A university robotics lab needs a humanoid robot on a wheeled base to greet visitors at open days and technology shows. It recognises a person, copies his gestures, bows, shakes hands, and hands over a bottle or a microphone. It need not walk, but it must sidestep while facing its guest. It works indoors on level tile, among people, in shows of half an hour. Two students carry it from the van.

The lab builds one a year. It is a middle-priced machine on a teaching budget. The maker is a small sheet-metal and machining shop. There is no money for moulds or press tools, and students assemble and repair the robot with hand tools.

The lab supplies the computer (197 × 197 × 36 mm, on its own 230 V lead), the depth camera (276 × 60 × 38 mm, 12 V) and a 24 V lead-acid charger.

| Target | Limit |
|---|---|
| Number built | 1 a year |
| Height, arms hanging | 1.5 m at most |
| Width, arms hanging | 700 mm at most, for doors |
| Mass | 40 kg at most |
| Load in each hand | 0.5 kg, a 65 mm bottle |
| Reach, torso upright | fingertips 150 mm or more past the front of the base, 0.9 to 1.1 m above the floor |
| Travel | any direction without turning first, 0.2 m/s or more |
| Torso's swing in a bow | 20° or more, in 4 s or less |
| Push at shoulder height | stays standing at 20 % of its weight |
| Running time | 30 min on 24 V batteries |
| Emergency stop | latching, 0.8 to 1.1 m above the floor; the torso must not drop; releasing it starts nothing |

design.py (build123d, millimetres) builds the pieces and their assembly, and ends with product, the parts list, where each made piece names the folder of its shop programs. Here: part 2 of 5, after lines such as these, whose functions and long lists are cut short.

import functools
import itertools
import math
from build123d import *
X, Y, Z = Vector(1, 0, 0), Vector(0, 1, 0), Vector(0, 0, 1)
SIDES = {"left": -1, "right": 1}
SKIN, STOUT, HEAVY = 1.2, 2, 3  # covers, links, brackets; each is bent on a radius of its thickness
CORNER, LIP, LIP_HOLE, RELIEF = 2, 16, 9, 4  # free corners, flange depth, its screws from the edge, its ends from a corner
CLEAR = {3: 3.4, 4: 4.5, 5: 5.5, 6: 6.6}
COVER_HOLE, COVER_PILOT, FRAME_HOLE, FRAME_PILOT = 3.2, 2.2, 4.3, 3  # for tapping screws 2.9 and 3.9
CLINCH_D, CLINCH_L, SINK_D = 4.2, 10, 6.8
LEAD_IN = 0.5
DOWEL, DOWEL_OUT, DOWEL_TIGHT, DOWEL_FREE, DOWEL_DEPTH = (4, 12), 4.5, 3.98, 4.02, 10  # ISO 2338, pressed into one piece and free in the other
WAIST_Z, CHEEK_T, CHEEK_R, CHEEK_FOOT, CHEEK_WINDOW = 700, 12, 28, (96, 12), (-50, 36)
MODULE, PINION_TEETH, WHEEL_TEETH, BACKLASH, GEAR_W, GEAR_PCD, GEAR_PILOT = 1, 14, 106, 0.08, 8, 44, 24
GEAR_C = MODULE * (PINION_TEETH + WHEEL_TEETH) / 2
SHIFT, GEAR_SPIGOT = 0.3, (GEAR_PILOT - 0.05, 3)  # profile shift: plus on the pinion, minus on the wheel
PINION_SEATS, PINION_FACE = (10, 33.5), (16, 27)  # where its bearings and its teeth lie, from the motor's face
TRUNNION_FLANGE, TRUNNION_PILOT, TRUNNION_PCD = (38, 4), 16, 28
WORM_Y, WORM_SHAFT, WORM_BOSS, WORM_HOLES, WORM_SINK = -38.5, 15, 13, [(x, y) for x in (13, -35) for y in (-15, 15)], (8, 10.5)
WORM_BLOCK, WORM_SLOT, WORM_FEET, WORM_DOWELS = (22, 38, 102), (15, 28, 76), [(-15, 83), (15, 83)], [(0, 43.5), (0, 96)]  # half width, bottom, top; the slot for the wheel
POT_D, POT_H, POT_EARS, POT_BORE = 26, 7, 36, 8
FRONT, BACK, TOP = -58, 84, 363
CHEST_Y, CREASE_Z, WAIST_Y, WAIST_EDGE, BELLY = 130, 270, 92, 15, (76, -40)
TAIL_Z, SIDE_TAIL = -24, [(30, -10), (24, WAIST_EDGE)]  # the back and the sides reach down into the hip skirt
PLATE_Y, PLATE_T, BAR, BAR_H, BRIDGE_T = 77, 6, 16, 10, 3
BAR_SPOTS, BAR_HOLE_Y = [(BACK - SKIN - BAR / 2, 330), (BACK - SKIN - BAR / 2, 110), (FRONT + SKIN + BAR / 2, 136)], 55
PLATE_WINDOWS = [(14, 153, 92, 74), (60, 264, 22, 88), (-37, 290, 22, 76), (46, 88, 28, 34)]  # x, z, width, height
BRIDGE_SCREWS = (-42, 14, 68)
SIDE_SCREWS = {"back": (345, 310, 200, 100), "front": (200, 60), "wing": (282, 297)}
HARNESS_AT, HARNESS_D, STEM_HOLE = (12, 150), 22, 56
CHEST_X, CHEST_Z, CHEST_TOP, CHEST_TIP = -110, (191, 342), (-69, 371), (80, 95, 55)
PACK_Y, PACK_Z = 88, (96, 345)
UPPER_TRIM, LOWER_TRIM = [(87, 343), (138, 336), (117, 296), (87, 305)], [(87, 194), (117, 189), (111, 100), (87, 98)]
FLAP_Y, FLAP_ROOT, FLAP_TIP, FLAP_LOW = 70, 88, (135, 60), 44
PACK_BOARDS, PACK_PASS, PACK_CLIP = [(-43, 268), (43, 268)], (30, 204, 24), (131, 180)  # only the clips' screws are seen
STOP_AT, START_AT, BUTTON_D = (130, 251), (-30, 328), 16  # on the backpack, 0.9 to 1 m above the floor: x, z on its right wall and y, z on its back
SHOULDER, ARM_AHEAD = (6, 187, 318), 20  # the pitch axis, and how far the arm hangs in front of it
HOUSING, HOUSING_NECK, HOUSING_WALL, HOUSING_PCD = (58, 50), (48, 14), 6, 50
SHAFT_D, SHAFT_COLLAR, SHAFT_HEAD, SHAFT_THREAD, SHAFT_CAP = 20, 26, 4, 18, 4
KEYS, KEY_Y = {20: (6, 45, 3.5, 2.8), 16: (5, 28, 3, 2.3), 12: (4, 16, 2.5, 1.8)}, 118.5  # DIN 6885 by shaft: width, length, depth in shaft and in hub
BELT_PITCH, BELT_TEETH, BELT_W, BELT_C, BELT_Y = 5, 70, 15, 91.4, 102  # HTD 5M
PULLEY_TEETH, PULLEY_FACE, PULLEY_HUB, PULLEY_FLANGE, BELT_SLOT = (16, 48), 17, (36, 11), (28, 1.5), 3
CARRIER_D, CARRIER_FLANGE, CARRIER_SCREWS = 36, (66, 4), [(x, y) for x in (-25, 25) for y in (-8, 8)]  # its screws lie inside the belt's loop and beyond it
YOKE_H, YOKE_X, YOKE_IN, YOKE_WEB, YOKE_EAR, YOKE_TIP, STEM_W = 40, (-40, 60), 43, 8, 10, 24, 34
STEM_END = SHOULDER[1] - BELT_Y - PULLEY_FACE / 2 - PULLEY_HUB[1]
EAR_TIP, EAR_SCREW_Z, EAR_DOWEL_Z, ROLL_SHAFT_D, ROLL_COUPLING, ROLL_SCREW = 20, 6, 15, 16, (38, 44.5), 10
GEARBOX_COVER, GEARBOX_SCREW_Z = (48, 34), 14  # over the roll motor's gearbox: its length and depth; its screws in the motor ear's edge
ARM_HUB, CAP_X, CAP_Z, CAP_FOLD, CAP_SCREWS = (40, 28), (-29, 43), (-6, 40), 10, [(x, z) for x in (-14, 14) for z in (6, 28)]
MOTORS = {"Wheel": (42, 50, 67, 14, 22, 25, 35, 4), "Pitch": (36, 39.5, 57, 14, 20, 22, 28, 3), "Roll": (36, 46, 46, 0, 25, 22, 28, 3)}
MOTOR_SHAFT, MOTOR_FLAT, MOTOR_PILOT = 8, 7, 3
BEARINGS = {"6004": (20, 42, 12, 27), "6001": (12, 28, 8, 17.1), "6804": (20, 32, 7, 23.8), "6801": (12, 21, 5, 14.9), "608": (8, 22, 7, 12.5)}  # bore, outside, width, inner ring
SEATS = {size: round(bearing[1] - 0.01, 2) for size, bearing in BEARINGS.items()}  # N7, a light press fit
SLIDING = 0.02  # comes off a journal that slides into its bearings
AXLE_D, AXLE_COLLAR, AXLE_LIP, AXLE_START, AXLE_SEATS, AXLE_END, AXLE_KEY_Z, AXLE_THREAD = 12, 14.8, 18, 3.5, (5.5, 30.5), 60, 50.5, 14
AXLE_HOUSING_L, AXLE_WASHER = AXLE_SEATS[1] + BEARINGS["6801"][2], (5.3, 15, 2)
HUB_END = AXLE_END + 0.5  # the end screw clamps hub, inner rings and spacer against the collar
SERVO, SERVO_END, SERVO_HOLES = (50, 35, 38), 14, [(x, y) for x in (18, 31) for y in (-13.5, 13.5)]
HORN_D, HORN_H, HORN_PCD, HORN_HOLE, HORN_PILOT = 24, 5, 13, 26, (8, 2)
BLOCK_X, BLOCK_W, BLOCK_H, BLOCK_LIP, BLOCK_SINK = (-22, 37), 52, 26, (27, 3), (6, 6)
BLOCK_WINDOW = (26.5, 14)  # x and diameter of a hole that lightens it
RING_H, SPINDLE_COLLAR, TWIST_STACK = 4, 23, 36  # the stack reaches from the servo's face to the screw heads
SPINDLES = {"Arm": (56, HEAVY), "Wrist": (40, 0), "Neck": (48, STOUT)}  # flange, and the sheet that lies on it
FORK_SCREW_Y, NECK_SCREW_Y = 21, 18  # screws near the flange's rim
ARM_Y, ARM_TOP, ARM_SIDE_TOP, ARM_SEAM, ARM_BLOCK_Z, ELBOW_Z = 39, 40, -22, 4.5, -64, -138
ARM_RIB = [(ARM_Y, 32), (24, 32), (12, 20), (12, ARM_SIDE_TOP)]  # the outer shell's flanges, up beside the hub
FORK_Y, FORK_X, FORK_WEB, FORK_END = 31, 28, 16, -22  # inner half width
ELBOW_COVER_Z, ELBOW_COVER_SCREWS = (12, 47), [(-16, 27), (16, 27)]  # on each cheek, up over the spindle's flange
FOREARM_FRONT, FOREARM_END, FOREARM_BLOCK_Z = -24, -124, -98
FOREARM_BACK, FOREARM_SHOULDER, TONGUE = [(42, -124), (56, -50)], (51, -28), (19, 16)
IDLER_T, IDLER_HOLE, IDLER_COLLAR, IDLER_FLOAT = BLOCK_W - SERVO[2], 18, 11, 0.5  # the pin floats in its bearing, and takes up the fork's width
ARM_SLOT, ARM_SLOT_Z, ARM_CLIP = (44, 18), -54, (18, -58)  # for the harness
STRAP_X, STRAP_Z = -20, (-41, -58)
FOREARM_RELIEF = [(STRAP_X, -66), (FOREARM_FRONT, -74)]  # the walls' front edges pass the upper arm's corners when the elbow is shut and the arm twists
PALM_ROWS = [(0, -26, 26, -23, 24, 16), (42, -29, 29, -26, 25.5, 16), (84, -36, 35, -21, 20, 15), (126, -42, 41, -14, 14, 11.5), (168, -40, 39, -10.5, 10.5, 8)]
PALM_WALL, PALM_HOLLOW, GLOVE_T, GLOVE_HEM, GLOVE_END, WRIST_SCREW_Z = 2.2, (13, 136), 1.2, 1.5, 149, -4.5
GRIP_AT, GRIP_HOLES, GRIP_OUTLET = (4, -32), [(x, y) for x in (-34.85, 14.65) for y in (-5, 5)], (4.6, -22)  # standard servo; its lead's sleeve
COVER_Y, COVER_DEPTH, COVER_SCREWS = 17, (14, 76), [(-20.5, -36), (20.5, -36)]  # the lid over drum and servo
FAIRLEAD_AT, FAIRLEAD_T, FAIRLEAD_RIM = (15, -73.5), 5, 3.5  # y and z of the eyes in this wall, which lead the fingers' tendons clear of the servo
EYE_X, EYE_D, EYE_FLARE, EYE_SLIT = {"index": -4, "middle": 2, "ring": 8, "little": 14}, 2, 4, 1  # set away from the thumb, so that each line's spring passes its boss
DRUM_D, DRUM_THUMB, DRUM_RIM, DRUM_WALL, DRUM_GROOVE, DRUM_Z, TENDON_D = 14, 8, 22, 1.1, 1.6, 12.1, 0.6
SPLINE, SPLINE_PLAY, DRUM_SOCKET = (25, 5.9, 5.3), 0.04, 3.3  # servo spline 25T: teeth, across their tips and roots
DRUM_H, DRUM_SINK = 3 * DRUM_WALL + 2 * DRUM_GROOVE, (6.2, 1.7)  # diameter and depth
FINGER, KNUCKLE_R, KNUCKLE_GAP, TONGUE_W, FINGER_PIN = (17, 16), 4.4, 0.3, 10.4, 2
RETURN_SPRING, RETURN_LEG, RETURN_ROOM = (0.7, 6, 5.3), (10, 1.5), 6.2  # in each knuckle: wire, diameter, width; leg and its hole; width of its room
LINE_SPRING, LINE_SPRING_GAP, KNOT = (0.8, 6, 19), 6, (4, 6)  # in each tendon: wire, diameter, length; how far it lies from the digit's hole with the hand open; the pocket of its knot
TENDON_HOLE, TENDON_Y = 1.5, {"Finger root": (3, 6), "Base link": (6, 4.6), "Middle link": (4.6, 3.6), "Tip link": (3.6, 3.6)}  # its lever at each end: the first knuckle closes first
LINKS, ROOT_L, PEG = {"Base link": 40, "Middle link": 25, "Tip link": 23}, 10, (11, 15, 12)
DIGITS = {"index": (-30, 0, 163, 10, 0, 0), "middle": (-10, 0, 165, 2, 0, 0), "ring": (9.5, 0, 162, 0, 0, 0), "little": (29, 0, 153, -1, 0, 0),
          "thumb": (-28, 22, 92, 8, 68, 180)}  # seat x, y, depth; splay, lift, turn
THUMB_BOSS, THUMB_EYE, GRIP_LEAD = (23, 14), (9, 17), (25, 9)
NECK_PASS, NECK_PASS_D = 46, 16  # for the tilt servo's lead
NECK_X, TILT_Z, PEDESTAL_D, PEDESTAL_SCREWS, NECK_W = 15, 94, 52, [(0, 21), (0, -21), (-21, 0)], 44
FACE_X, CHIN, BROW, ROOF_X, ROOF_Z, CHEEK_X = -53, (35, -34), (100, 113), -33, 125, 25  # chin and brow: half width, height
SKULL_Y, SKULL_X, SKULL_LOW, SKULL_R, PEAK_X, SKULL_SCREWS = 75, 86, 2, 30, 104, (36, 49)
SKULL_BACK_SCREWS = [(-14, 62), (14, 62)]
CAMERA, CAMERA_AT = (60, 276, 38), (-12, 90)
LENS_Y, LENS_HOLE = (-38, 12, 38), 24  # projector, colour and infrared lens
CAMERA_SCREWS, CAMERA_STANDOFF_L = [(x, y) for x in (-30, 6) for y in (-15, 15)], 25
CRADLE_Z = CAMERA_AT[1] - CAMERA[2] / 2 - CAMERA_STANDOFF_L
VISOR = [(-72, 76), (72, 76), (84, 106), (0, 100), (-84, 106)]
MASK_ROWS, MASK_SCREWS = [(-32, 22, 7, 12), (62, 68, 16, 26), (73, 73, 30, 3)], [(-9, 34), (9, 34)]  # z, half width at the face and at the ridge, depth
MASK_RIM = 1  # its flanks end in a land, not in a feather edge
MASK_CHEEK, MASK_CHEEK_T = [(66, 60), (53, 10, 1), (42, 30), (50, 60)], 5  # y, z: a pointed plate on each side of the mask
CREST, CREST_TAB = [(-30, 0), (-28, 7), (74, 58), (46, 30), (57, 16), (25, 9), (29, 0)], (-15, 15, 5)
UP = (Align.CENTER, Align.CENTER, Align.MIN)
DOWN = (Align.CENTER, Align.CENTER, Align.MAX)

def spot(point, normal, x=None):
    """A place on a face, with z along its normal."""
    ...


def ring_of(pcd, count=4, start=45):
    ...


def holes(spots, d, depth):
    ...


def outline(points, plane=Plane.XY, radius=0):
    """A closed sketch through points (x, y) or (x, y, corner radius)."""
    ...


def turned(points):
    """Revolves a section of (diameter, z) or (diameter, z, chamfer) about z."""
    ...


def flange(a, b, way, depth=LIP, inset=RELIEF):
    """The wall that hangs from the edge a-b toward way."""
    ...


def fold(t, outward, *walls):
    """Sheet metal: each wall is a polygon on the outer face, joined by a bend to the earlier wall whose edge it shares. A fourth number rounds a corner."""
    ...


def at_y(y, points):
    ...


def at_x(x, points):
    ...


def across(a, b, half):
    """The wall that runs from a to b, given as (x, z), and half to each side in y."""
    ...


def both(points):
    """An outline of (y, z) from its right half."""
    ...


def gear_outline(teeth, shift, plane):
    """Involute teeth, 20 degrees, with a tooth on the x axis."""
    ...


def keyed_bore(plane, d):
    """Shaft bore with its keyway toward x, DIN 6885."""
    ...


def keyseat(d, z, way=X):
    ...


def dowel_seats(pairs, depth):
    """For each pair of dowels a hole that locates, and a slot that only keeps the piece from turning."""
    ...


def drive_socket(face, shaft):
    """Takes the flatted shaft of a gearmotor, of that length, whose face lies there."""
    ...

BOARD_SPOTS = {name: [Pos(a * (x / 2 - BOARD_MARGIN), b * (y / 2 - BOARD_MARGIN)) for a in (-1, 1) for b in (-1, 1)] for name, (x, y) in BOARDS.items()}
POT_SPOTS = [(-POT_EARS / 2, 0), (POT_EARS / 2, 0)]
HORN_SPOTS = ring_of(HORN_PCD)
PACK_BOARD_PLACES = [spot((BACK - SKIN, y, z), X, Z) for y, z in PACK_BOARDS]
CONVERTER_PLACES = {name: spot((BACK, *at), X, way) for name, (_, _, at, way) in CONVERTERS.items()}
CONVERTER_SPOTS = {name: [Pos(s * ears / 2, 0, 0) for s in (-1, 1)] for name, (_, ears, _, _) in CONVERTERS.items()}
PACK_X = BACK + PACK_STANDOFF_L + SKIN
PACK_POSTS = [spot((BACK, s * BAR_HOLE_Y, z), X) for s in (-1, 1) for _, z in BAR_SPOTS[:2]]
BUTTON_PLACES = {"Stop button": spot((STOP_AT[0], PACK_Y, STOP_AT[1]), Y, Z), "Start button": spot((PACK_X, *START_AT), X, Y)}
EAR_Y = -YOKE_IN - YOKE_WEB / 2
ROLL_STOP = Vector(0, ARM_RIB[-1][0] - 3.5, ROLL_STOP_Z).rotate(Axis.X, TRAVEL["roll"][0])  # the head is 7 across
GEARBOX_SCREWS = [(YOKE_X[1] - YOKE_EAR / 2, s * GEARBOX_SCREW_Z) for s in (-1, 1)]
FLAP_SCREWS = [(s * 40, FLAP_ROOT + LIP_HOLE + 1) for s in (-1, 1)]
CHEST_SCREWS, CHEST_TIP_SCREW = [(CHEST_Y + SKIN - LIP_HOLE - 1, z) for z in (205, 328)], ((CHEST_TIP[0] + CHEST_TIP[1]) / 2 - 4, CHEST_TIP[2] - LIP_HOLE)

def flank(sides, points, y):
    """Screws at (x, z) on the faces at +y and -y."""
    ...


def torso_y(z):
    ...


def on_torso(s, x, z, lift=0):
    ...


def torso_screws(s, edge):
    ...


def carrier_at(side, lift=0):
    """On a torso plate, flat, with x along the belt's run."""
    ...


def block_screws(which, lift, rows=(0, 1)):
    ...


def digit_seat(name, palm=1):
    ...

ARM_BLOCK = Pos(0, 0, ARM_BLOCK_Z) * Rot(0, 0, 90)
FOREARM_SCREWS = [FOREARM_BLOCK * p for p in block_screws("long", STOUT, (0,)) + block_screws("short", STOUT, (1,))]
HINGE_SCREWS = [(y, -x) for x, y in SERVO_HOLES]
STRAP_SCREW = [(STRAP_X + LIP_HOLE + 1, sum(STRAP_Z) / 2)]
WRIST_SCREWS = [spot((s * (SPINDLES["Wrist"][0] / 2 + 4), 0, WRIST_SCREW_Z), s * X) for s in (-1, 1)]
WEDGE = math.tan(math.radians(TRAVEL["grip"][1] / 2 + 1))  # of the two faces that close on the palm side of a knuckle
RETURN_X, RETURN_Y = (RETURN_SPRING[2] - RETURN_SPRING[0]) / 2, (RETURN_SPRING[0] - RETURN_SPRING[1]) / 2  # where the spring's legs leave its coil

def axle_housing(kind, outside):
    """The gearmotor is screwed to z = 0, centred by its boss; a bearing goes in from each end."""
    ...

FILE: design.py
def make_waist_gear():
    with BuildPart() as gear:
        extrude(gear_outline(WHEEL_TEETH, -SHIFT, Plane.XY), GEAR_W)
        turned([(0, 0), (0, -GEAR_SPIGOT[1]), (GEAR_SPIGOT[0], -GEAR_SPIGOT[1], LEAD_IN), (GEAR_SPIGOT[0], 0)])
        holes([(0, 0)], TRUNNION_PILOT, GEAR_W)
        holes(ring_of(GEAR_PCD), CLEAR[4], GEAR_W)
        holes(ring_of(76, 8, 0), 18, GEAR_W)
    return gear.part


def make_pinion_blank():
    """z counts from the motor's face."""
    d, tip, (near, far), width = AXLE_D - SLIDING, MODULE * (PINION_TEETH + 2 + 2 * SHIFT), PINION_SEATS, BEARINGS["6801"][2]
    with BuildPart() as blank:
        turned([(0, AXLE_START), (d, AXLE_START, LEAD_IN), (d, near + width), (AXLE_COLLAR, near + width), (AXLE_COLLAR, PINION_FACE[0]), (tip, PINION_FACE[0]), (tip, PINION_FACE[1]), (AXLE_COLLAR, PINION_FACE[1]),
                (AXLE_COLLAR, far - 0.1), (d, far - 0.1), (d, far + width - 0.5, LEAD_IN), (0, far + width - 0.5)])
        drive_socket(Location(), WORM_SHAFT)
    return blank.part


def make_waist_pinion():
    """The hob runs out through both shoulders."""
    blank = make_pinion_blank()
    with BuildPart() as pinion:
        extrude(gear_outline(PINION_TEETH, SHIFT, Plane.XY), PINION_SEATS[1] + BEARINGS["6801"][2])
        add(blank, mode=Mode.INTERSECT)
    return pinion.part


def make_trunnion():
    """Its journal slides into the bearing by hand, greased; the shoulders of the two trunnions hold the torso astride the inner rings."""
    (d, t), journal, step = TRUNNION_FLANGE, BEARINGS["6001"][0] - SLIDING, PLATE_T + 1
    with BuildPart() as trunnion:
        turned([(0, -t), (d, -t, LEAD_IN), (d, 0, LEAD_IN), (TRUNNION_PILOT - 0.03, 0), (TRUNNION_PILOT - 0.03, step, LEAD_IN), (journal, step), (journal, step + 10, LEAD_IN), (POT_BORE, step + 10), (POT_BORE, step + CHEEK_T + POT_H + 1, LEAD_IN), (0, step + CHEEK_T + POT_H + 1)])
        holes(ring_of(TRUNNION_PCD), CLEAR[4], t)
    return trunnion.part


def make_worm_bracket():
    """Straddles the wheel, with a bearing of the pinion in each leg. The motor lies on z = 0 and the torso plate on top; x and y are the motor's."""
    (half, low, high), (near, far, top), height, seat = WORM_BLOCK, WORM_SLOT, PLATE_Y + WORM_Y, PINION_SEATS[0]
    on_plate = lambda points: [(GEAR_C - z, x, height) for x, z in points]
    with BuildPart() as bracket:
        with BuildSketch():
            with Locations((GEAR_C - (low + high) / 2, 0)):
                Rectangle(high - low, 2 * half)
        extrude(amount=height)
        with BuildSketch(Plane.XZ):
            with Locations((GEAR_C - low, (near + far) / 2)):
                SlotOverall(2 * (top - low), far - near)
        extrude(amount=half, both=True, mode=Mode.SUBTRACT)
        holes([(0, 0, height)], SEATS["6801"], height - seat)
        holes([(0, 0, height)], AXLE_LIP, height - seat + 1)
        holes([(0, 0)], WORM_BOSS, seat)
        with Locations(*[(x, y, height) for x, y in WORM_HOLES]):
            CounterBoreHole(CLEAR[4] / 2, WORM_SINK[0] / 2, height - WORM_SINK[1])
        holes(on_plate(WORM_FEET), 5, 14)
        holes(on_plate(WORM_DOWELS), DOWEL_TIGHT, height - far)
    return bracket.part


# ======== Torso ========
def make_torso_plate():
    """Flat, the waist axis at the origin, y upward; both plates carry the holes of both sides."""
    front, back, shoulder = FRONT + 1.5, BACK - 1.5, Pos(SHOULDER[0], SHOULDER[2])
    with BuildPart() as plate:
        with BuildSketch():
            add(outline([(-22, -22, 20), (18, -22, 20), (back, 90, 20), (back, TOP, 2), (front, TOP, 2), (front, 64, 20)]))
            for x, z, width, height in PLATE_WINDOWS:
                with Locations((x, z)):
                    RectangleRounded(width, height, 10, mode=Mode.SUBTRACT)
            with Locations(*map(carrier_at, SIDES)):  # the carriers slide in these to tension the belts
                SlotCenterToCenter(BELT_SLOT, CARRIER_D + 0.4, mode=Mode.SUBTRACT)
        extrude(amount=PLATE_T)
        holes([shoulder], 36, PLATE_T)
        holes([shoulder * Pos(*p) for p in ring_of(HOUSING_PCD)], CLEAR[4], PLATE_T)
        holes([(0, 0), (0, GEAR_C)], TRUNNION_PILOT, PLATE_T)
        holes(ring_of(TRUNNION_PCD), 4, PLATE_T)
        holes([carrier_at(side) * Pos(*p) for side in SIDES for p in CARRIER_SCREWS], 4, PLATE_T)
        holes(BAR_SPOTS + WORM_FEET, CLEAR[5], PLATE_T)
        dowel_seats([WORM_DOWELS], PLATE_T)
        holes([spot((x, TOP, PLATE_T / 2), Y) for x in BRIDGE_SCREWS], 3, 10)
    return plate.part


def make_cross_bar():
    with BuildPart() as bar:
        Box(BAR, 2 * PLATE_Y, BAR_H)
        holes(flank((-1, 1), [(0, 0)], PLATE_Y), 5, 14)
        holes([spot((0, s * BAR_HOLE_Y, 0), X) for s in (-1, 1)], 4, BAR)
    return bar.part


def make_bridge():
    with BuildPart() as bridge:
        with BuildSketch():
            with Locations(((FRONT + BACK) / 2, 0)):
                RectangleRounded(BACK - FRONT, 2 * CHEST_Y, CORNER)
        extrude(amount=BRIDGE_T)
        holes([(NECK_X, 0)], HORN_HOLE, BRIDGE_T)
        holes([(NECK_X + x, y) for x, y in PEDESTAL_SCREWS], CLEAR[3], BRIDGE_T)
        holes([(NECK_X + NECK_PASS, 0)], NECK_PASS_D, BRIDGE_T)
        with Locations(*[(x, s * (PLATE_Y + PLATE_T / 2), BRIDGE_T) for x in BRIDGE_SCREWS for s in (-1, 1)], *[(NECK_X + x, y, BRIDGE_T) for x, y in SERVO_HOLES]):
            CounterSinkHole(CLEAR[3] / 2, SINK_D / 2, counter_sink_angle=90)
    return bridge.part


def torso_panel(x, way, belly, edges):
    inside = SKIN * math.hypot(1, (CHEST_Y - WAIST_Y) / (CREASE_Z - WAIST_EDGE))
    crease = CREASE_Z + (inside - SKIN) * (CREASE_Z - WAIST_EDGE) / (CHEST_Y - WAIST_Y)
    half = [(CHEST_Y - SKIN, TOP - 0.3), (CHEST_Y - SKIN, crease), (WAIST_Y - inside, WAIST_EDGE), *belly]
    edge = lambda s, k: at_x(x, [(s * y, z) for y, z in half[k:k + 2]])
    fold(SKIN, -way, at_x(x, both(half)), *[flange(*edge(s, k), way, LIP - 1) for s in (-1, 1) for k in (0, 1)])
    holes([p for s in (-1, 1) for name in edges for p in torso_screws(s, name)], COVER_PILOT, 4 * SKIN)


def make_torso_front():
    with BuildPart() as panel:
        torso_panel(FRONT, X, [BELLY], ("front", "wing"))
        holes([spot((FRONT, s * BAR_HOLE_Y, BAR_SPOTS[2][1]), X) for s in (-1, 1)], CLEAR[4], 2 * SKIN)
        holes([spot((FRONT, s * CHEST_TIP_SCREW[0], CHEST_TIP_SCREW[1]), X) for s in (-1, 1)], COVER_PILOT, 2 * SKIN)
    return panel.part


def make_torso_back():
    with BuildPart() as panel:
        torso_panel(BACK, -X, [(WAIST_Y - SKIN - 0.3, TAIL_Z)], ("back",))
        holes(PACK_POSTS, CLEAR[4], 2 * SKIN)
        holes([b * p for b in PACK_BOARD_PLACES for p in BOARD_SPOTS["Drive board"]], CLINCH_D, 2 * SKIN)
        holes([place * p for name, place in CONVERTER_PLACES.items() for p in CONVERTER_SPOTS[name]] + [spot((BACK, y, z), X) for y, z in FLAP_SCREWS], COVER_PILOT, 2 * SKIN)
        holes([spot((BACK, s * PACK_PASS[0], PACK_PASS[1]), X) for s in (-1, 1)], PACK_PASS[2], 2 * SKIN)
    return panel.part


def torso_side(s):
    run = lambda a, b: [(x, s * torso_y(z), z) for x, z in ((FRONT, a), (BACK, a), (BACK, b), (FRONT, b))]
    with BuildPart() as side:
        fold(SKIN, s * Y, run(WAIST_EDGE, CREASE_Z), run(CREASE_Z, TOP - 0.3), at_y(s * WAIST_Y, [(BACK, WAIST_EDGE), (BACK, TAIL_Z), *SIDE_TAIL]))
        holes([on_torso(s, SHOULDER[0], SHOULDER[2])], STEM_HOLE, 2 * SKIN)
        holes([on_torso(s, *HARNESS_AT)], HARNESS_D, 2 * SKIN)
        holes([p for edge in SIDE_SCREWS for p in torso_screws(s, edge)], COVER_HOLE, 3 * SKIN)
    return side.part


def make_left_torso_side():
    return torso_side(-1)


def make_right_torso_side():
    return torso_side(1)


def chest_wing(s):
    x, y, (low, high), screws = CHEST_X + SKIN, s * (CHEST_Y + SKIN), CHEST_Z, SIDE_SCREWS["wing"]
    wing = at_y(y, [(x, low), (FRONT, low), (FRONT, CREASE_Z + 4), (FRONT + LIP, CREASE_Z + 4), (FRONT + LIP, screws[1] + 7), (CHEST_TOP[0], screws[1] + 7), (CHEST_TOP[0], high - 2), (x, high - 2)])
    with BuildPart() as side:
        fold(SKIN, s * Y, wing, flange(wing[0], wing[-1], -s * Y, LIP + 2, 2))
        extrude(outline([(x + 8, 266, 0.6), (-72, 269, 2), (-72, 254, 2)], Plane.XZ.offset(-y)), 2 * SKIN, both=True, mode=Mode.SUBTRACT)  # wedge-shaped slit
        holes(torso_screws(s, "wing"), COVER_HOLE, 2 * SKIN)
        holes([spot((x, s * a, z), X) for a, z in CHEST_SCREWS], COVER_PILOT, 2 * SKIN)
    return side.part


def make_left_chest_wing():
    return chest_wing(-1)


def make_right_chest_wing():
    return chest_wing(1)


def chest_plate(s):
    (low, high), edge, (a, b, tip), foot = CHEST_Z, CHEST_Y + SKIN, CHEST_TIP, FRONT - SKIN
    side = lambda points: [(x, s * y, z) for x, y, z in points]
    with BuildPart() as plate:
        fold(SKIN, -X, side(at_x(CHEST_X, [(edge, low), (edge, high), (30, high), (2, high - 16), (2, low + 44), (40, low)])),
             side([(CHEST_X, edge, high), (CHEST_TOP[0], edge, CHEST_TOP[1]), (CHEST_TOP[0], 78, CHEST_TOP[1]), (CHEST_X, 30, high)]),
             side([(CHEST_X, edge, low), (CHEST_X, 40, low), (foot, a - 4, tip), (foot, b - 4, tip)]),
             side(at_x(foot, [(a - 4, tip), (b - 4, tip), (b - 4, tip - LIP), (a - 4, tip - LIP)])),
             side([(CHEST_X + 4, edge, high + (CHEST_TOP[1] - high) * 4 / (CHEST_TOP[0] - CHEST_X)), (CHEST_TOP[0], edge, CHEST_TOP[1]), (CHEST_TOP[0], edge, high - 1.5), (CHEST_X + 8, edge, high - 1.5)]))
        holes([spot((CHEST_X, s * y, z), X) for y, z in CHEST_SCREWS] + [spot((foot, s * CHEST_TIP_SCREW[0], CHEST_TIP_SCREW[1]), X)], COVER_HOLE, 2 * SKIN)
    return plate.part


def make_left_chest_plate():
    return chest_plate(-1)


def make_right_chest_plate():
    return chest_plate(1)


def make_backpack():
    x, (low, high) = PACK_X, PACK_Z
    with BuildPart() as pack:  # open at the top
        fold(SKIN, X, across((x, low), (x, high), PACK_Y), flange((x, -PACK_Y, low), (x, PACK_Y, low), -X, 50), *[flange((x, s * PACK_Y, low), (x, s * PACK_Y, high), -X, x - BACK - 1, 3) for s in (-1, 1)])
        holes([p * Pos(0, 0, x - BACK) for p in PACK_POSTS] + flank((-1, 1), [PACK_CLIP], PACK_Y), CLEAR[4], 2 * SKIN)
        holes(BUTTON_PLACES.values(), BUTTON_D + 0.2, 2 * SKIN)
    return pack.part


def make_upper_trim():
    with BuildPart() as trim:
        extrude(outline(UPPER_TRIM, radius=CORNER), STOUT)
    return trim.part


def make_lower_trim():
    with BuildPart() as trim:
        extrude(outline(LOWER_TRIM, radius=CORNER), STOUT)
    return trim.part


def make_tail_flap():
    root = (BACK + SKIN, FLAP_ROOT)
    start = (root[0] + 4, root[1] + 4 * (FLAP_TIP[1] - root[1]) / (FLAP_TIP[0] - root[0]))
    with BuildPart() as flap:
        fold(SKIN, Z, across(root, FLAP_TIP, FLAP_Y), across(root, (root[0], FLAP_ROOT + LIP + 1), 48), *[at_y(s * FLAP_Y, [start, FLAP_TIP, (FLAP_TIP[0] - 5, FLAP_TIP[1] - 6), (root[0], FLAP_LOW)]) for s in (-1, 1)])
        holes([spot((BACK, y, z), X) for y, z in FLAP_SCREWS], COVER_HOLE, 2 * SKIN)
    return flap.part


# ======== Shoulder ========
def make_pitch_housing():
    """z = 0 lies on the torso plate."""
    (d, length), (neck, flange_t), seat = HOUSING, HOUSING_NECK, SEATS["6004"]
    with BuildPart() as housing:
        turned([(seat, 0, LEAD_IN), (d, 0, LEAD_IN), (d, -flange_t, LEAD_IN), (neck, -flange_t), (neck, -length, LEAD_IN), (28, -length), (28, HOUSING_WALL - length), (seat, HOUSING_WALL - length)])
        holes(ring_of(HOUSING_PCD), 4, 10)
        holes([(y, x, -length) for x, y in POT_SPOTS], 3, HOUSING_WALL)
    return housing.part


def make_pitch_shaft():
    """z counts from the middle of the torso."""
    inner, end = PLATE_Y - HOUSING[1] + HOUSING_WALL, SHOULDER[1] - YOKE_IN - 1
    head, stub = inner - SHAFT_HEAD, inner - HOUSING_WALL - POT_H - 1
    with BuildPart() as shaft:
        turned([(0, stub), (POT_BORE, stub, LEAD_IN), (POT_BORE, head), (SHAFT_COLLAR, head, LEAD_IN), (SHAFT_COLLAR, inner, LEAD_IN), (SHAFT_D, inner), (SHAFT_D, end, LEAD_IN), (0, end)])
        holes([(0, 0, end)], 6, SHAFT_THREAD)
        keyseat(SHAFT_D, KEY_Y)
    return shaft.part


def spacer(shaft, d, length):
    with BuildPart() as ring:
        turned([(shaft + 0.2, 0), (d, 0, 0.3), (d, length, 0.3), (shaft + 0.2, length, 0.3)])
    return ring.part


def make_bearing_spacer():
    return spacer(SHAFT_D, SHAFT_COLLAR, HOUSING[1] - HOUSING_WALL - 2 * BEARINGS["6004"][2])


def make_pulley_spacer():
    return spacer(SHAFT_D, SHAFT_COLLAR, BELT_Y - PULLEY_FACE / 2 - PLATE_Y)


def make_pulley_collar():
    return spacer(AXLE_D, AXLE_COLLAR, HUB_END - PULLEY_FACE - 2 * PULLEY_FLANGE[1] - AXLE_HOUSING_L)


def make_pitch_carrier():
    """Holds motor, axle and small pulley; its flange slides on the outer face of the torso plate."""
    d, t = CARRIER_FLANGE
    with BuildPart() as carrier:
        axle_housing("Pitch", [(CARRIER_D, 0, LEAD_IN), (CARRIER_D, AXLE_HOUSING_L - t), (d, AXLE_HOUSING_L - t, LEAD_IN), (d, AXLE_HOUSING_L, LEAD_IN)])
        with BuildSketch(Plane.XY.offset(AXLE_HOUSING_L)):
            with Locations(*CARRIER_SCREWS):
                SlotCenterToCenter(BELT_SLOT, CLEAR[4])
        extrude(amount=-t, mode=Mode.SUBTRACT)
    return carrier.part


def make_shaft_cap():
    with BuildPart() as cap:
        turned([(CLEAR[6], 0), (SHAFT_COLLAR, 0, LEAD_IN), (SHAFT_COLLAR, SHAFT_CAP, LEAD_IN), (CLEAR[6], SHAFT_CAP)])
    return cap.part


def make_shoulder_yoke():
    """The shoulder's centre at the origin, y outward."""
    front, back, web = YOKE_X[0], YOKE_X[1] - YOKE_EAR, -YOKE_IN - YOKE_WEB
    ear, stem = spot((front + YOKE_EAR, 0, 0), X, Y), (ARM_AHEAD - STEM_W / 2, ARM_AHEAD + STEM_W / 2)
    with BuildPart() as yoke:
        extrude(outline([(stem[0], -STEM_END, 1), (stem[1], -STEM_END, 1), (stem[1], web, 6.5), (back, web, 0), (back, -YOKE_IN, 0), (front + YOKE_EAR, -YOKE_IN, 6.5), (front + YOKE_EAR, YOKE_TIP, 2), (front, YOKE_TIP, 2), (front, web, 6), (stem[0], web, 6.5)]), YOKE_H / 2, both=True)
        extrude(keyed_bore(Plane((ARM_AHEAD, -STEM_END, 0), x_dir=X, z_dir=Y), SHAFT_D), STEM_END - YOKE_IN, mode=Mode.SUBTRACT)
        holes([ear], SEATS["608"], BEARINGS["608"][2])
        holes([ear], IDLER_HOLE, YOKE_EAR)
        holes([ear * Pos(*p) for p in POT_SPOTS], 3, YOKE_EAR)
        holes([ear * Pos(ROLL_STOP.Y, s * ROLL_STOP.Z) for s in (-1, 1)], 4, YOKE_EAR)  # one for each side of the robot
        holes([spot((back, EAR_Y, s * EAR_SCREW_Z), X) for s in (-1, 1)], 4, 13)
        holes([spot((back, EAR_Y, s * EAR_DOWEL_Z), X) for s in (-1, 1)], DOWEL_TIGHT, DOWEL_DEPTH)
    return yoke.part


def make_motor_ear():
    """Flat, the roll axis at the origin, x outward; the motor stands on its top face, z = 0."""
    web = -YOKE_IN - YOKE_WEB
    with BuildPart() as ear:
        extrude(outline([(web, -YOKE_H / 2), (EAR_TIP, -YOKE_H / 2), (EAR_TIP, YOKE_H / 2), (web, YOKE_H / 2)], radius=1), -YOKE_EAR)
        holes([(0, 0)], MOTORS["Roll"][5], MOTOR_PILOT)
        holes([(0, 0)], SEATS["6801"], MOTOR_PILOT + BEARINGS["6801"][2])
        holes([(0, 0)], AXLE_LIP, YOKE_EAR)
        holes(ring_of(MOTORS["Roll"][6]), CLEAR[3], YOKE_EAR)
        holes([(EAR_Y, s * EAR_SCREW_Z) for s in (-1, 1)], CLEAR[4], YOKE_EAR)
        holes([(EAR_Y, s * EAR_DOWEL_Z) for s in (-1, 1)], DOWEL_FREE, YOKE_EAR)
        holes([spot((EAR_TIP, z, x - YOKE_X[1]), X) for x, z in GEARBOX_SCREWS], 4, 7.5)
    return ear.part


def make_gearbox_cover():
    """In the yoke's coordinates; it sits astride the motor ear."""
    (length, depth), x, y, half = GEARBOX_COVER, YOKE_X[1] - YOKE_EAR, EAR_TIP + SKIN, YOKE_H / 2 + SKIN + 0.3
    with BuildPart() as cover:
        fold(SKIN, Y, at_y(y, [(x, -half), (x + length, -half), (x + length, half), (x, half)]), *[flange((x, y, s * half), (x + length, y, s * half), -Y, depth, 0) for s in (-1, 1)])
        holes(flank((1,), GEARBOX_SCREWS, y), CLEAR[4], 2 * SKIN)
    return cover.part


def make_roll_shaft():
    """z runs to the back from the shoulder's centre. It is located between the bearings of the two ears."""
    front, back, end, tip = YOKE_X[0] + YOKE_EAR, YOKE_X[1] - MOTOR_PILOT - BEARINGS["6801"][2] - 0.1, YOKE_X[1] - AXLE_START, YOKE_X[0] - POT_H - 1
    d, journal = ROLL_SHAFT_D - 0.03, AXLE_D - SLIDING
    with BuildPart() as shaft:
        turned([(0, tip), (POT_BORE, tip, LEAD_IN), (POT_BORE, front), (IDLER_COLLAR, front), (IDLER_COLLAR, front + 2), (d, front + 2, 1), (d, back - 1), (AXLE_COLLAR, back - 1), (AXLE_COLLAR, back), (journal, back), (journal, end, LEAD_IN), (0, end)])
        drive_socket(spot((0, 0, YOKE_X[1]), -Z, X), MOTORS["Roll"][4])
        keyseat(ROLL_SHAFT_D, 0, -X)
        holes([spot((d / 2, 0, 0), X)], 5, ROLL_SCREW)
        holes([spot((d / 2, 0, z), X) for z in ROLL_COUPLING], 5, d / 2)
    return shaft.part

def make_arm_hub():
    """Flat, the roll axis at the origin, x outward, y up the arm."""
    (length, size), face, top = ARM_HUB, ARM_Y - STOUT, CAP_SCREWS[1][1] + 5
    r = size / 2
    with BuildPart() as hub:
        extrude(outline([(-r, -r, 9), (r, -r, 9), (r + 6, 0, 6.5), (face, 0, 1), (face, top, 1), (face - 8, top, 2), (face - 8, r, 6.5), (-r, r, 8)]), length / 2, both=True)
        extrude(keyed_bore(Plane((0, 0, 0), x_dir=-Y, z_dir=Z), ROLL_SHAFT_D), length, both=True, mode=Mode.SUBTRACT)
        holes([spot((0, r, 0), Y)], CLEAR[5], r)
        holes([spot((face, z, x), X) for x, z in CAP_SCREWS], 4, 10)
    return hub.part


# ======== Twist unit and servo hinge ========
def make_twist_block():
    """z = 0 carries the servo."""
    with BuildPart() as block:
        with BuildSketch():
            with Locations((sum(BLOCK_X) / 2, 0)):
                RectangleRounded(BLOCK_X[1] - BLOCK_X[0], BLOCK_W, 3)
        extrude(amount=-BLOCK_H)
        holes([(0, 0)], SEATS["6804"], BLOCK_H - BLOCK_LIP[1])
        holes([(0, 0)], BLOCK_LIP[0], BLOCK_H)
        holes([(BLOCK_WINDOW[0], 0)], BLOCK_WINDOW[1], BLOCK_H)
        with Locations(*[spot((x, y, -BLOCK_H), -Z) for x, y in SERVO_HOLES]):
            CounterBoreHole(CLEAR[3] / 2, BLOCK_SINK[0] / 2, BLOCK_SINK[1])
        holes(block_screws("long", 0) + block_screws("short", 0), 3, 8)
    return block.part


def make_bearing_ring():
    with BuildPart() as ring:
        turned([(BLOCK_LIP[0] + 1, 0), (BEARINGS["6804"][1] - 0.1, 0, 0.3), (BEARINGS["6804"][1] - 0.1, RING_H, 0.3), (BLOCK_LIP[0] + 1, RING_H, 0.3)])
    return ring.part


def make_spindle_spacer():
    return spacer(BEARINGS["6804"][0], SPINDLE_COLLAR, RING_H)


def spindle(kind):
    """In the block's coordinates. It slides into its bearings and the horn's pilot, and its screws draw the inner rings and their spacer against the horn."""
    (d, sheet), journal, collar = SPINDLES[kind], BEARINGS["6804"][0] - SLIDING, BLOCK_LIP[1] - BLOCK_H
    pilot, top = HORN_PILOT[0] - 0.03, HORN_PILOT[1] - 0.5 - HORN_H
    with BuildPart() as part:
        turned([(0, top), (pilot, top, LEAD_IN), (pilot, -HORN_H), (journal, -HORN_H, LEAD_IN), (journal, collar), (SPINDLE_COLLAR, collar), (SPINDLE_COLLAR, -BLOCK_H - 1), (d, -BLOCK_H - 1, LEAD_IN), (d, sheet - TWIST_STACK, LEAD_IN), (0, sheet - TWIST_STACK)])
        holes(HORN_SPOTS, CLEAR[3], TWIST_STACK)
        if kind != "Wrist":
            holes([(s * FORK_SCREW_Y, 0, -BLOCK_H) if kind == "Arm" else (0, s * NECK_SCREW_Y, -BLOCK_H) for s in (-1, 1)], 3, TWIST_STACK - BLOCK_H)
        else:
            holes([Pos(0, 0, -BLOCK_H - 1) * p for p in WRIST_SCREWS], 3, 15)
    return part.part


def make_arm_spindle():
    return spindle("Arm")


def make_wrist_spindle():
    return spindle("Wrist")


def make_neck_spindle():
    return spindle("Neck")


def make_idler_block():
    """In the servo's x and y; z = 0 is the open side of the bearing seat."""
    with BuildPart() as block:
        with BuildSketch():
            with Locations((SERVO[0] / 2 - SERVO_END - 0.5, 0)):
                RectangleRounded(SERVO[0] + 1, SERVO[1], 3)
        extrude(amount=-IDLER_T)
        holes([(0, 0)], SEATS["608"], BEARINGS["608"][2])
        holes([(0, 0)], IDLER_HOLE, IDLER_T)
        holes(SERVO_HOLES, CLEAR[3], IDLER_T)
    return block.part


def make_idler_pin():
    """z = 0 is the bearing's outer face."""
    (bore, _, width, _), end = BEARINGS["608"], FORK_Y - BLOCK_W / 2
    with BuildPart() as pin:
        turned([(4, -width), (bore - SLIDING, -width, LEAD_IN), (bore - SLIDING, IDLER_FLOAT), (IDLER_COLLAR, IDLER_FLOAT), (IDLER_COLLAR, end, LEAD_IN), (4, end)])
    return pin.part


def hinge_holes(s):
    """In a wall of a servo hinge: the screws, and the horn's notch at +y or the idler's hole at -y."""
    holes(flank((s,), HINGE_SCREWS, BLOCK_W / 2), CLEAR[3], STOUT)
    if s < 0:
        holes(flank((s,), [(0, 0)], BLOCK_W / 2), IDLER_HOLE, STOUT)
    else:
        with BuildSketch(Plane.XZ.offset(-BLOCK_W / 2)) as notch:
            with Locations((0, HORN_HOLE / 2)):
                SlotCenterToCenter(HORN_HOLE, HORN_HOLE, rotation=90)
        extrude(notch.sketch, -STOUT, mode=Mode.SUBTRACT)


def fork_holes(t):
    """In the two cheeks of a fork: screws to the horn and to the idler pin."""
    holes(flank((1,), HORN_SPOTS, FORK_Y), CLEAR[3], t)
    holes(flank((-1,), [(0, 0)], FORK_Y), CLEAR[4], t)


# ======== Arm: z up, y outward ========
def make_arm_outer():
    half, low = BLOCK_W / 2 + STOUT, ARM_BLOCK_Z - BLOCK_H
    with BuildPart() as shell:
        fold(STOUT, Y, at_y(ARM_Y, both([(half, low), (half, ARM_TOP)])), *[at_x(s * half, [(ARM_Y, low), *ARM_RIB, (ARM_SEAM + 0.2, ARM_SIDE_TOP), (ARM_SEAM + 0.2, low)]) for s in (-1, 1)])
        holes(flank((1,), CAP_SCREWS, ARM_Y), CLEAR[4], STOUT)
        holes([ARM_BLOCK * p for p in block_screws("long", 0)], CLEAR[3], STOUT)
    return shell.part


def make_arm_inner():
    half, low = BLOCK_W / 2 + SKIN, ARM_BLOCK_Z - BLOCK_H
    with BuildPart() as shell:
        fold(SKIN, -Y, at_y(-ARM_Y, both([(half, low), (half, ARM_SIDE_TOP)])), *[at_x(s * half, [(-ARM_Y, low), (-ARM_Y, ARM_SIDE_TOP), (ARM_SEAM - 0.2, ARM_SIDE_TOP), (ARM_SEAM - 0.2, low)]) for s in (-1, 1)])
        holes([ARM_BLOCK * p for p in block_screws("short", 0)], CLEAR[3], SKIN)
        holes(flank((-1,), both([ARM_CLIP]), ARM_Y), FRAME_PILOT, SKIN)  # one for each side of the robot
        with BuildSketch(Plane((0, -ARM_Y, ARM_SLOT_Z), x_dir=Z, z_dir=Y)):
            SlotOverall(*ARM_SLOT)
        extrude(amount=SKIN, mode=Mode.SUBTRACT)
    return shell.part


def make_shoulder_cap():
    """Its middle lies at z = 0, so that it serves both arms."""
    y, half = ARM_Y + SKIN, (CAP_Z[1] - CAP_Z[0]) / 2
    face = at_y(y, [(CAP_X[1], -half), (CAP_X[1], half), (CAP_X[0], half), (CAP_X[0], -half)])
    with BuildPart() as cap:
        fold(SKIN, Y, face, flange(*face[:2], -Y, CAP_FOLD, 0))
        holes(flank((1,), [(x, z - sum(CAP_Z) / 2) for x, z in CAP_SCREWS], y), CLEAR[4], 2 * SKIN)
    return cap.part


def make_elbow_fork():
    """The elbow axis at the origin."""
    top, y = ARM_BLOCK_Z - TWIST_STACK + HEAVY - ELBOW_Z, FORK_Y + HEAVY
    cheek = both([(FORK_X, top), (FORK_X, FORK_END, 5)])
    with BuildPart() as fork:
        fold(HEAVY, Z, across((-FORK_WEB, top), (FORK_WEB, top), y), at_y(y, cheek), at_y(-y, cheek))
        holes([(*p, top) for p in [*HORN_SPOTS, (0, -FORK_SCREW_Y), (0, FORK_SCREW_Y)]], CLEAR[3], HEAVY)
        fork_holes(HEAVY)
        holes(flank((-1, 1), ELBOW_COVER_SCREWS, FORK_Y), 3, HEAVY)
    return fork.part


def make_elbow_cover():
    with BuildPart() as cover:
        extrude(outline(both([(FORK_X, z) for z in ELBOW_COVER_Z]), radius=CORNER), SKIN)
        holes(ELBOW_COVER_SCREWS, CLEAR[3], SKIN)
    return cover.part


def forearm_wall(s):
    """The forearm is open to the front; the wall at -y is bent round its back."""
    (x, top), y, root = TONGUE, s * (BLOCK_W / 2 + STOUT), FOREARM_SHOULDER[1]
    side = [(FOREARM_FRONT, FOREARM_END), *FOREARM_BACK, (*FOREARM_SHOULDER, 4), (x, root + 2, 3), (x, top, 4), (-x, top, 4), (-x, root), *FOREARM_RELIEF]
    with BuildPart() as wall:
        fold(STOUT, s * Y, at_y(y, side), *[flange(*at_y(y, FOREARM_BACK), Y, BLOCK_W + STOUT - 0.2, 0)] * (s < 0))
        hinge_holes(s)
        holes(FOREARM_SCREWS, CLEAR[3], STOUT)
        holes(flank((s,), STRAP_SCREW, abs(y)), COVER_HOLE, STOUT)
    return wall.part


def make_forearm_shell():
    return forearm_wall(-1)


def make_forearm_side():
    return forearm_wall(1)


def make_forearm_strap():
    a, b = [(STRAP_X, z) for z in STRAP_Z]
    with BuildPart() as strap:
        fold(SKIN, -X, across(a, b, BLOCK_W / 2), *[flange(*at_y(s * BLOCK_W / 2, [a, b]), X, LIP + 1, 0) for s in (-1, 1)])
        holes(flank((-1, 1), STRAP_SCREW, BLOCK_W / 2), COVER_PILOT, SKIN)
    return strap.part


# ======== Hand ========
def hand_form(grow, start=-1, end=200):
    """The hand's outer form between two depths, grown all round."""
    with BuildPart() as form:
        for depth, x0, x1, y0, y1, r in PALM_ROWS:
            with BuildSketch(Plane.XY.offset(-depth)):
                with Locations(((x0 + x1) / 2, (y0 + y1) / 2)):
                    RectangleRounded(x1 - x0 + 2 * grow, y1 - y0 + 2 * grow, r + grow)
        loft()
        with Locations((0, 0, -start)):
            Box(200, 200, end - start, align=DOWN, mode=Mode.INTERSECT)
    return form.part


@functools.cache
def cover_room(gap):
    """What the lid takes of the hand, with a gap at each end."""
    return Pos(0, COVER_Y, -COVER_DEPTH[0] - gap) * Box(100, 30, COVER_DEPTH[1] - COVER_DEPTH[0] - 2 * gap, align=(Align.CENTER, Align.MIN, Align.MAX), mode=Mode.PRIVATE)


@functools.cache
def hand_shell():
    """Palm and lid as one, with the posts of the lid's screws."""
    outer, hollow = [hand_form(0, GLOVE_HEM), hand_form(-GLOVE_HEM, end=5)], hand_form(-PALM_WALL, *PALM_HOLLOW)
    with BuildPart() as room:
        add(hollow)
        with Locations(*[spot((x + math.copysign(4, x), COVER_Y - 10, z), Y, X) for x, z in COVER_SCREWS]):
            Box(16, 8, 30, align=UP, mode=Mode.SUBTRACT)
    with BuildPart() as shell:
        add(outer)
        add(room.part, mode=Mode.SUBTRACT)
    return shell.part


@functools.cache
def make_left_palm():
    shell, lid, mid_wall, (y, z) = hand_shell(), cover_room(0), hand_form(-PALM_WALL / 2), GRIP_AT
    with BuildPart() as eye:  # flared to both sides; the line is laid in through a slit, and its pull keeps it at the bottom
        Cylinder(EYE_D / 2 + EYE_FLARE, FAIRLEAD_T)
        Torus(EYE_D / 2 + EYE_FLARE, EYE_FLARE, mode=Mode.SUBTRACT)
        Box(EYE_SLIT, FAIRLEAD_RIM, FAIRLEAD_T, align=(Align.CENTER, Align.MIN, Align.CENTER))
    with BuildPart() as ways:  # for the digits, their tendons and their drive
        for name in DIGITS:
            with BuildSketch(Plane(digit_seat(name))):
                RectangleRounded(PEG[0] + 0.4, PEG[1] + 0.4, 3)
            extrude(amount=PEG[2] + 0.3)
            with Locations(digit_seat(name) * Pos(0, TENDON_Y["Finger root"][0])):
                Cylinder(2.5, THUMB_EYE[1] + 1 if name == "thumb" else 33, align=UP)
            with Locations(digit_seat(name)):
                Box(FINGER[0] + (4 if name in ("middle", "ring", "thumb") else 7), 20 if name == "thumb" else 30, 25, align=DOWN)
        with Locations(digit_seat("little")):
            Box(FINGER[0], 30, 25, align=(Align.MIN, Align.CENTER, Align.MAX))  # this seat runs out through the hand's edge
        with Locations((0, y, z - 10.1)):
            Box(20.6, 27, 41, align=(Align.CENTER, Align.MAX, Align.CENTER))  # for the servo's case
        with Locations((0, y, z + 14)):
            Box(GRIP_OUTLET[0] + 0.4, 27, 11, align=(Align.CENTER, Align.MAX, Align.CENTER))  # the sleeve of its lead slides down this notch
        with Locations((0, y + GRIP_OUTLET[1], z + 14)):
            Box(12, 8, 10, align=(Align.MIN, Align.CENTER, Align.CENTER))  # and the lead leaves sideways
        with Locations((*GRIP_LEAD, 0)):
            Box(10, 4, PALM_HOLLOW[0] + 4, align=DOWN)
        with Locations(*[(x, *FAIRLEAD_AT) for x in EYE_X.values()]):
            add(eye.part)
    with BuildPart() as ribs:  # under the servo's ears, rooted in the middle of the wall
        with Locations(*[(0, y, z + x + math.copysign(0.5, x)) for x, _ in GRIP_HOLES[::2]]):
            Box(20, y - PALM_ROWS[1][3], 9, align=(Align.CENTER, Align.MAX, Align.CENTER))
        add(mid_wall, mode=Mode.INTERSECT)
    with BuildPart() as hand:
        add(shell)
        add(lid, mode=Mode.SUBTRACT)
        add(ribs.part)
        left, right, top, foot = EYE_X["index"] - FAIRLEAD_RIM, EYE_X["little"] + FAIRLEAD_RIM, FAIRLEAD_AT[0] + FAIRLEAD_RIM, PALM_ROWS[2][3] - 0.5
        extrude(outline([(left, foot), (right, foot), (right, top, 2), (left, top, 2)], Plane.XY.offset(FAIRLEAD_AT[1])), FAIRLEAD_T / 2, both=True)
        with Locations(digit_seat("thumb")):
            Cylinder(THUMB_BOSS[0] / 2, THUMB_BOSS[1], align=UP)
            with Locations((0, TENDON_Y["Finger root"][0])):
                Cylinder(THUMB_EYE[0] / 2, THUMB_EYE[1], align=UP)
        add(ways.part, mode=Mode.SUBTRACT)
        holes([(0, 0)], SPINDLES["Wrist"][0] + 0.5, TWIST_STACK - BLOCK_H - 1)
        holes([(0, 0)], 22, PALM_HOLLOW[0] + 0.4)
        holes(flank((1,), [(b, z + a) for a, b in GRIP_HOLES], y), COVER_PILOT, 10)
        holes(flank((1,), COVER_SCREWS, COVER_Y), COVER_PILOT, 9)
        with Locations(*WRIST_SCREWS):
            Cylinder(3.3, 12, align=UP, mode=Mode.SUBTRACT)
            Hole(CLEAR[3] / 2, 6)
    return hand.part


def mirrored(left):
    with BuildPart() as right:
        mirror(left, about=Plane.XZ)
    return right.part


def make_right_palm():
    return mirrored(make_left_palm())


def make_left_palm_cover():
    shell, room = hand_shell(), cover_room(0.3)
    with BuildPart() as cover:
        add(shell)
        add(room, mode=Mode.INTERSECT)
        with Locations(*flank((1,), COVER_SCREWS, COVER_Y + STOUT)):
            Cylinder(3, 12, align=UP, mode=Mode.SUBTRACT)
            Hole(COVER_HOLE / 2, STOUT)
    return cover.part


def make_right_palm_cover():
    return mirrored(make_left_palm_cover())


def finger_body(top, length):
    with BuildSketch(Plane.XY.offset(top)) as section:
        RectangleRounded(*FINGER, 6.5)
    extrude(section.sketch, -top - length)


def knuckle(z, way):
    """The end of a link at the pin on z; way: 1 for the fork above the pin, -1 for the tongue below it. The backs of the two butt when the finger is straight."""
    reach, pin, (leg, hole) = FINGER[1], spot((0, 0, z), X), RETURN_LEG
    with BuildSketch(Plane.YZ) as end:
        with Locations((0, z)):
            Polygon((-reach, 0), (0, 0), (reach, way * reach * WEDGE), (reach, -way * reach), (-reach, -way * reach), align=None)
            Circle(KNUCKLE_R, mode=Mode.SUBTRACT)
    extrude(end.sketch, FINGER[0], both=True, mode=Mode.SUBTRACT)
    with BuildSketch(Plane.YZ) as room:  # for the other's lugs and the spring
        with Locations((0, z)):
            Circle(KNUCKLE_R + KNUCKLE_GAP)
    if way > 0:
        extrude(room.sketch, TONGUE_W / 2 + KNUCKLE_GAP, both=True, mode=Mode.SUBTRACT)
    else:
        holes([pin * Pos(0, 0, s * FINGER[0]) for s in (-1, 1)], 2 * (KNUCKLE_R + KNUCKLE_GAP), FINGER[0] - TONGUE_W / 2)
        holes([pin], 2 * (KNUCKLE_R + KNUCKLE_GAP), RETURN_ROOM / 2)
    holes([pin], FINGER_PIN + 0.3 * (way < 0), FINGER[0])
    holes([(way * RETURN_X, RETURN_Y + (hole - RETURN_SPRING[0]) / 2, z)], hole, leg + 1)


def tendon_way(piece):
    """The two mouths of the tendon's hole."""
    near, far = TENDON_Y[piece]
    top = PEG[2] if piece == "Finger root" else -near * WEDGE
    return Vector(0, near, top), Vector(0, far, KNOT[1] - LINKS[piece] if piece == "Tip link" else far * WEDGE - LINKS.get(piece, ROOT_L))


def tendon_hole(piece):
    a, b = tendon_way(piece)
    holes([spot((a + b) / 2, a - b)], TENDON_HOLE, (a - b).length / 2 + 1.5)


def make_finger_root():
    with BuildPart() as root:
        finger_body(0, ROOT_L + KNUCKLE_R + 1)
        with BuildSketch():
            RectangleRounded(*PEG[:2], 2.9)
        extrude(amount=PEG[2])
        knuckle(-ROOT_L, 1)
        tendon_hole("Finger root")
    return root.part


def finger_link(piece):
    with BuildPart() as link:
        finger_body(KNUCKLE_R + 1, LINKS[piece] + KNUCKLE_R + 1)
        knuckle(0, -1)
        knuckle(-LINKS[piece], 1)
        tendon_hole(piece)
    return link.part


def make_base_link():
    return finger_link("Base link")


def make_middle_link():
    return finger_link("Middle link")


def make_tip_link():
    with BuildPart() as link:
        finger_body(KNUCKLE_R + 1, LINKS["Tip link"])
        fillet(link.faces().sort_by(Axis.Z)[0].edges(), 6)
        knuckle(0, -1)
        tendon_hole("Tip link")
        holes([(0, TENDON_Y["Tip link"][1], -LINKS["Tip link"])], *KNOT)  # each line is drawn tight and knotted here, with the hand open
    return link.part


def spline_outline(plane, play=0):
    teeth, tip, root = SPLINE
    return outline([p for pair in zip(ring_of(tip + play, teeth, 0), ring_of(root + play, teeth, 180 / teeth)) for p in pair], plane)


def make_grip_drum():
    """One groove for the fingers' lines, and a deeper one for the thumb's."""
    grooves = [(d, z + k * DRUM_GROOVE) for core, z in ((DRUM_D, DRUM_WALL), (DRUM_THUMB, 2 * DRUM_WALL + DRUM_GROOVE)) for d, k in ((DRUM_RIM, 0), (core, 0), (core, 1), (DRUM_RIM, 1))]
    with BuildPart() as drum:
        turned([(CLEAR[3], 0), (DRUM_RIM, 0, 0.3), *grooves, (DRUM_RIM, DRUM_H), (CLEAR[3], DRUM_H)])
        extrude(spline_outline(Plane.XY, SPLINE_PLAY), DRUM_SOCKET, mode=Mode.SUBTRACT)
        holes([(0, 0, DRUM_H)], *DRUM_SINK)
        holes(ring_of(18, len(DIGITS), 0), TENDON_HOLE, DRUM_H)  # each line is tied in a hole of its own
    return drum.part


# ======== Neck and head ========
def make_neck_pedestal():
    """In the coordinates of the twist unit, whose servo hangs under the bridge."""
    seat, floor = SEATS["6804"], BLOCK_LIP[1] - BLOCK_H
    with BuildPart() as pedestal:
        turned([(seat, -BRIDGE_T, LEAD_IN), (PEDESTAL_D, -BRIDGE_T, LEAD_IN), (PEDESTAL_D, -BLOCK_H, 1), (BLOCK_LIP[0], -BLOCK_H), (BLOCK_LIP[0], floor), (seat, floor)])
        holes([(x, y, -BRIDGE_T) for x, y in PEDESTAL_SCREWS], 3, 9)
    return pedestal.part


def neck_bracket(s):
    """One half of the channel round the tilt servo; the tilt axis at the origin."""
    low, y, (x, top) = TWIST_STACK - STOUT - TILT_Z, s * (BLOCK_W / 2 + STOUT), TONGUE
    with BuildPart() as bracket:
        fold(STOUT, s * Y, at_y(y, both([(NECK_W / 2, low), (NECK_W / 2, -20), (x, top, 4)])), flange((-NECK_W / 2, y, low), (NECK_W / 2, y, low), -s * Y, abs(y) - 0.2, 0))
        hinge_holes(s)
        holes([(*p, low) for p in [*HORN_SPOTS, (0, s * NECK_SCREW_Y)]], CLEAR[3], STOUT)
    return bracket.part


def make_neck_servo_bracket():
    return neck_bracket(1)


def make_neck_idler_bracket():
    return neck_bracket(-1)


def make_camera_cradle():
    top, y, front, back = CRADLE_Z, FORK_Y + STOUT, FACE_X + SKIN, SKULL_X - SKIN
    leg = both([(30, top), (12.5, -12, 10)])
    with BuildPart() as cradle:
        fold(STOUT, Z, across((front, top), (back - STOUT, top), y), across((front, top), (front, MASK_SCREWS[0][1] - 7), 24), across((back - STOUT, top), (back - STOUT, SKULL_BACK_SCREWS[0][1] + 7), 24), at_y(y, leg), at_y(-y, leg))
        fork_holes(STOUT)
        holes([(x, b, top) for x, b in CAMERA_SCREWS], CLEAR[4], STOUT)
        holes([spot((front, b, z), X) for b, z in MASK_SCREWS], COVER_HOLE, STOUT)
        holes([spot((back, b, z), X) for b, z in SKULL_BACK_SCREWS], COVER_PILOT, STOUT)
        holes([(50, 0, top)], 40, STOUT)
    return cradle.part


def make_face_plate():
    slope = (BROW[0] - CHIN[0]) / (BROW[1] - CHIN[1])
    cheek = lambda s: [(x, s * (CHIN[0] + slope * (z - CHIN[1])), z) for x, z in ((FACE_X, CHIN[1]), (FACE_X, BROW[1]), (ROOF_X, ROOF_Z - 2), (CHEEK_X, ROOF_Z - 2), (CHEEK_X, CHIN[1] + 2))]
    with BuildPart() as face:
        fold(SKIN, -X, at_x(FACE_X, both([CHIN, BROW])), cheek(-1), cheek(1))
        extrude(outline(VISOR, Plane.YZ.offset(FACE_X), CORNER), SKIN, mode=Mode.SUBTRACT)
        for s in (-1, 1):  # the camera's ends stand out through notches in the cheeks
            normal = Vector(0, s, -slope).normalized()
            with BuildSketch(Plane(Vector(CAMERA_AT[0] + 10, s * (CHIN[0] + slope * (CAMERA_AT[1] - CHIN[1])), CAMERA_AT[1]) - normal * SKIN / 2, x_dir=X, z_dir=normal)):
                RectangleRounded(CAMERA[0] + 22, (CAMERA[2] + 2) * math.hypot(1, slope), 7)
            extrude(amount=SKIN, both=True, mode=Mode.SUBTRACT)
        holes([spot((FACE_X, y, z), X) for y, z in MASK_SCREWS], COVER_HOLE, SKIN)
    return face.part


def make_roof():
    y, half = SKULL_Y + SKIN, BROW[0] + 4
    lip = [(CHEEK_X + 3, ROOF_Z), (PEAK_X, ROOF_Z), (SKULL_X, ROOF_Z - 19), (CHEEK_X + 3, ROOF_Z - 19)]
    with BuildPart() as roof:
        fold(SKIN, Z, [(x, b, ROOF_Z) for b, x in both([(half, ROOF_X), (half, CHEEK_X - 1), (y, CHEEK_X - 1), (y, PEAK_X)])],
             [(ROOF_X, -half, ROOF_Z), (ROOF_X, half, ROOF_Z), (FACE_X - 0.5, BROW[0] - 2, BROW[1] + 1.5), (FACE_X - 0.5, 2 - BROW[0], BROW[1] + 1.5)], at_y(y, lip), at_y(-y, lip))
        holes(flank((-1, 1), [(x, ROOF_Z - 11) for x in SKULL_SCREWS], y), COVER_HOLE, SKIN)
        with Locations((sum(CREST_TAB[:2]) / 2, 0, ROOF_Z)):
            Box(CREST_TAB[1] - CREST_TAB[0] + 0.2, HEAVY + 0.2, 3 * SKIN, mode=Mode.SUBTRACT)
    return roof.part


def make_skull():
    with BuildPart() as skull:
        with BuildSketch(Plane.XY.offset(SKULL_LOW)):
            add(outline([(CHEEK_X + 1, -SKULL_Y), (SKULL_X, -SKULL_Y, SKULL_R), (SKULL_X, SKULL_Y, SKULL_R), (CHEEK_X + 1, SKULL_Y)]))
            add(outline([(CHEEK_X, SKIN - SKULL_Y), (SKULL_X - SKIN, SKIN - SKULL_Y, SKULL_R - SKIN), (SKULL_X - SKIN, SKULL_Y - SKIN, SKULL_R - SKIN), (CHEEK_X, SKULL_Y - SKIN)]), mode=Mode.SUBTRACT)
        extrude(amount=ROOF_Z - 2.5 * SKIN - SKULL_LOW)
        holes(flank((-1, 1), [(x, ROOF_Z - 11) for x in SKULL_SCREWS], SKULL_Y), COVER_PILOT, SKIN)
        holes([spot((SKULL_X, y, z), X) for y, z in SKULL_BACK_SCREWS], COVER_HOLE, SKIN)
    return skull.part


def make_mask():
    """z = 0 of the head is the tilt axis; the mask's back lies on x = 0."""
    section = lambda z, half, ridge, depth: outline([(0, -half), (0, half), (-depth, ridge), (-depth, -ridge)], Plane.XY.offset(z))
    skin = lambda z, half, ridge, depth: outline([(x, y) for y, x in both([(half, 0), (half, -MASK_RIM), (ridge, -depth)])], Plane.XY.offset(z))
    (z0, a0, b0, d0), (z1, a1, b1, d1) = MASK_ROWS[:2]
    with BuildPart() as mask:
        loft([skin(*row) for row in MASK_ROWS], ruled=True)
        for s in (-1, 1):
            extrude(outline([(s * y, *rest) for y, *rest in MASK_CHEEK], Plane.YZ), MASK_CHEEK_T, dir=-X)
        loft([section(z0 + 3, a0 - 6, b0 - 2, d0 - 2.5), section(z1 - 2, a1 - 9, b1 - 2, d1 - 3.5)], ruled=True, mode=Mode.SUBTRACT)
        with Locations(*[spot((0, y, z), -X) for y, z in MASK_SCREWS]):
            Cylinder(4, d1 - 5.5, align=UP)
            Hole(COVER_PILOT / 2, 9)
    return mask.part


def make_visor():
    with BuildPart() as visor:
        extrude(outline(both([(VISOR[1][0] + 4, VISOR[1][1] - 4), (VISOR[2][0] + 6, VISOR[2][1] + 4)]), radius=CORNER), STOUT)
        holes([(y, CAMERA_AT[1]) for y in LENS_Y], LENS_HOLE, STOUT)
    return visor.part
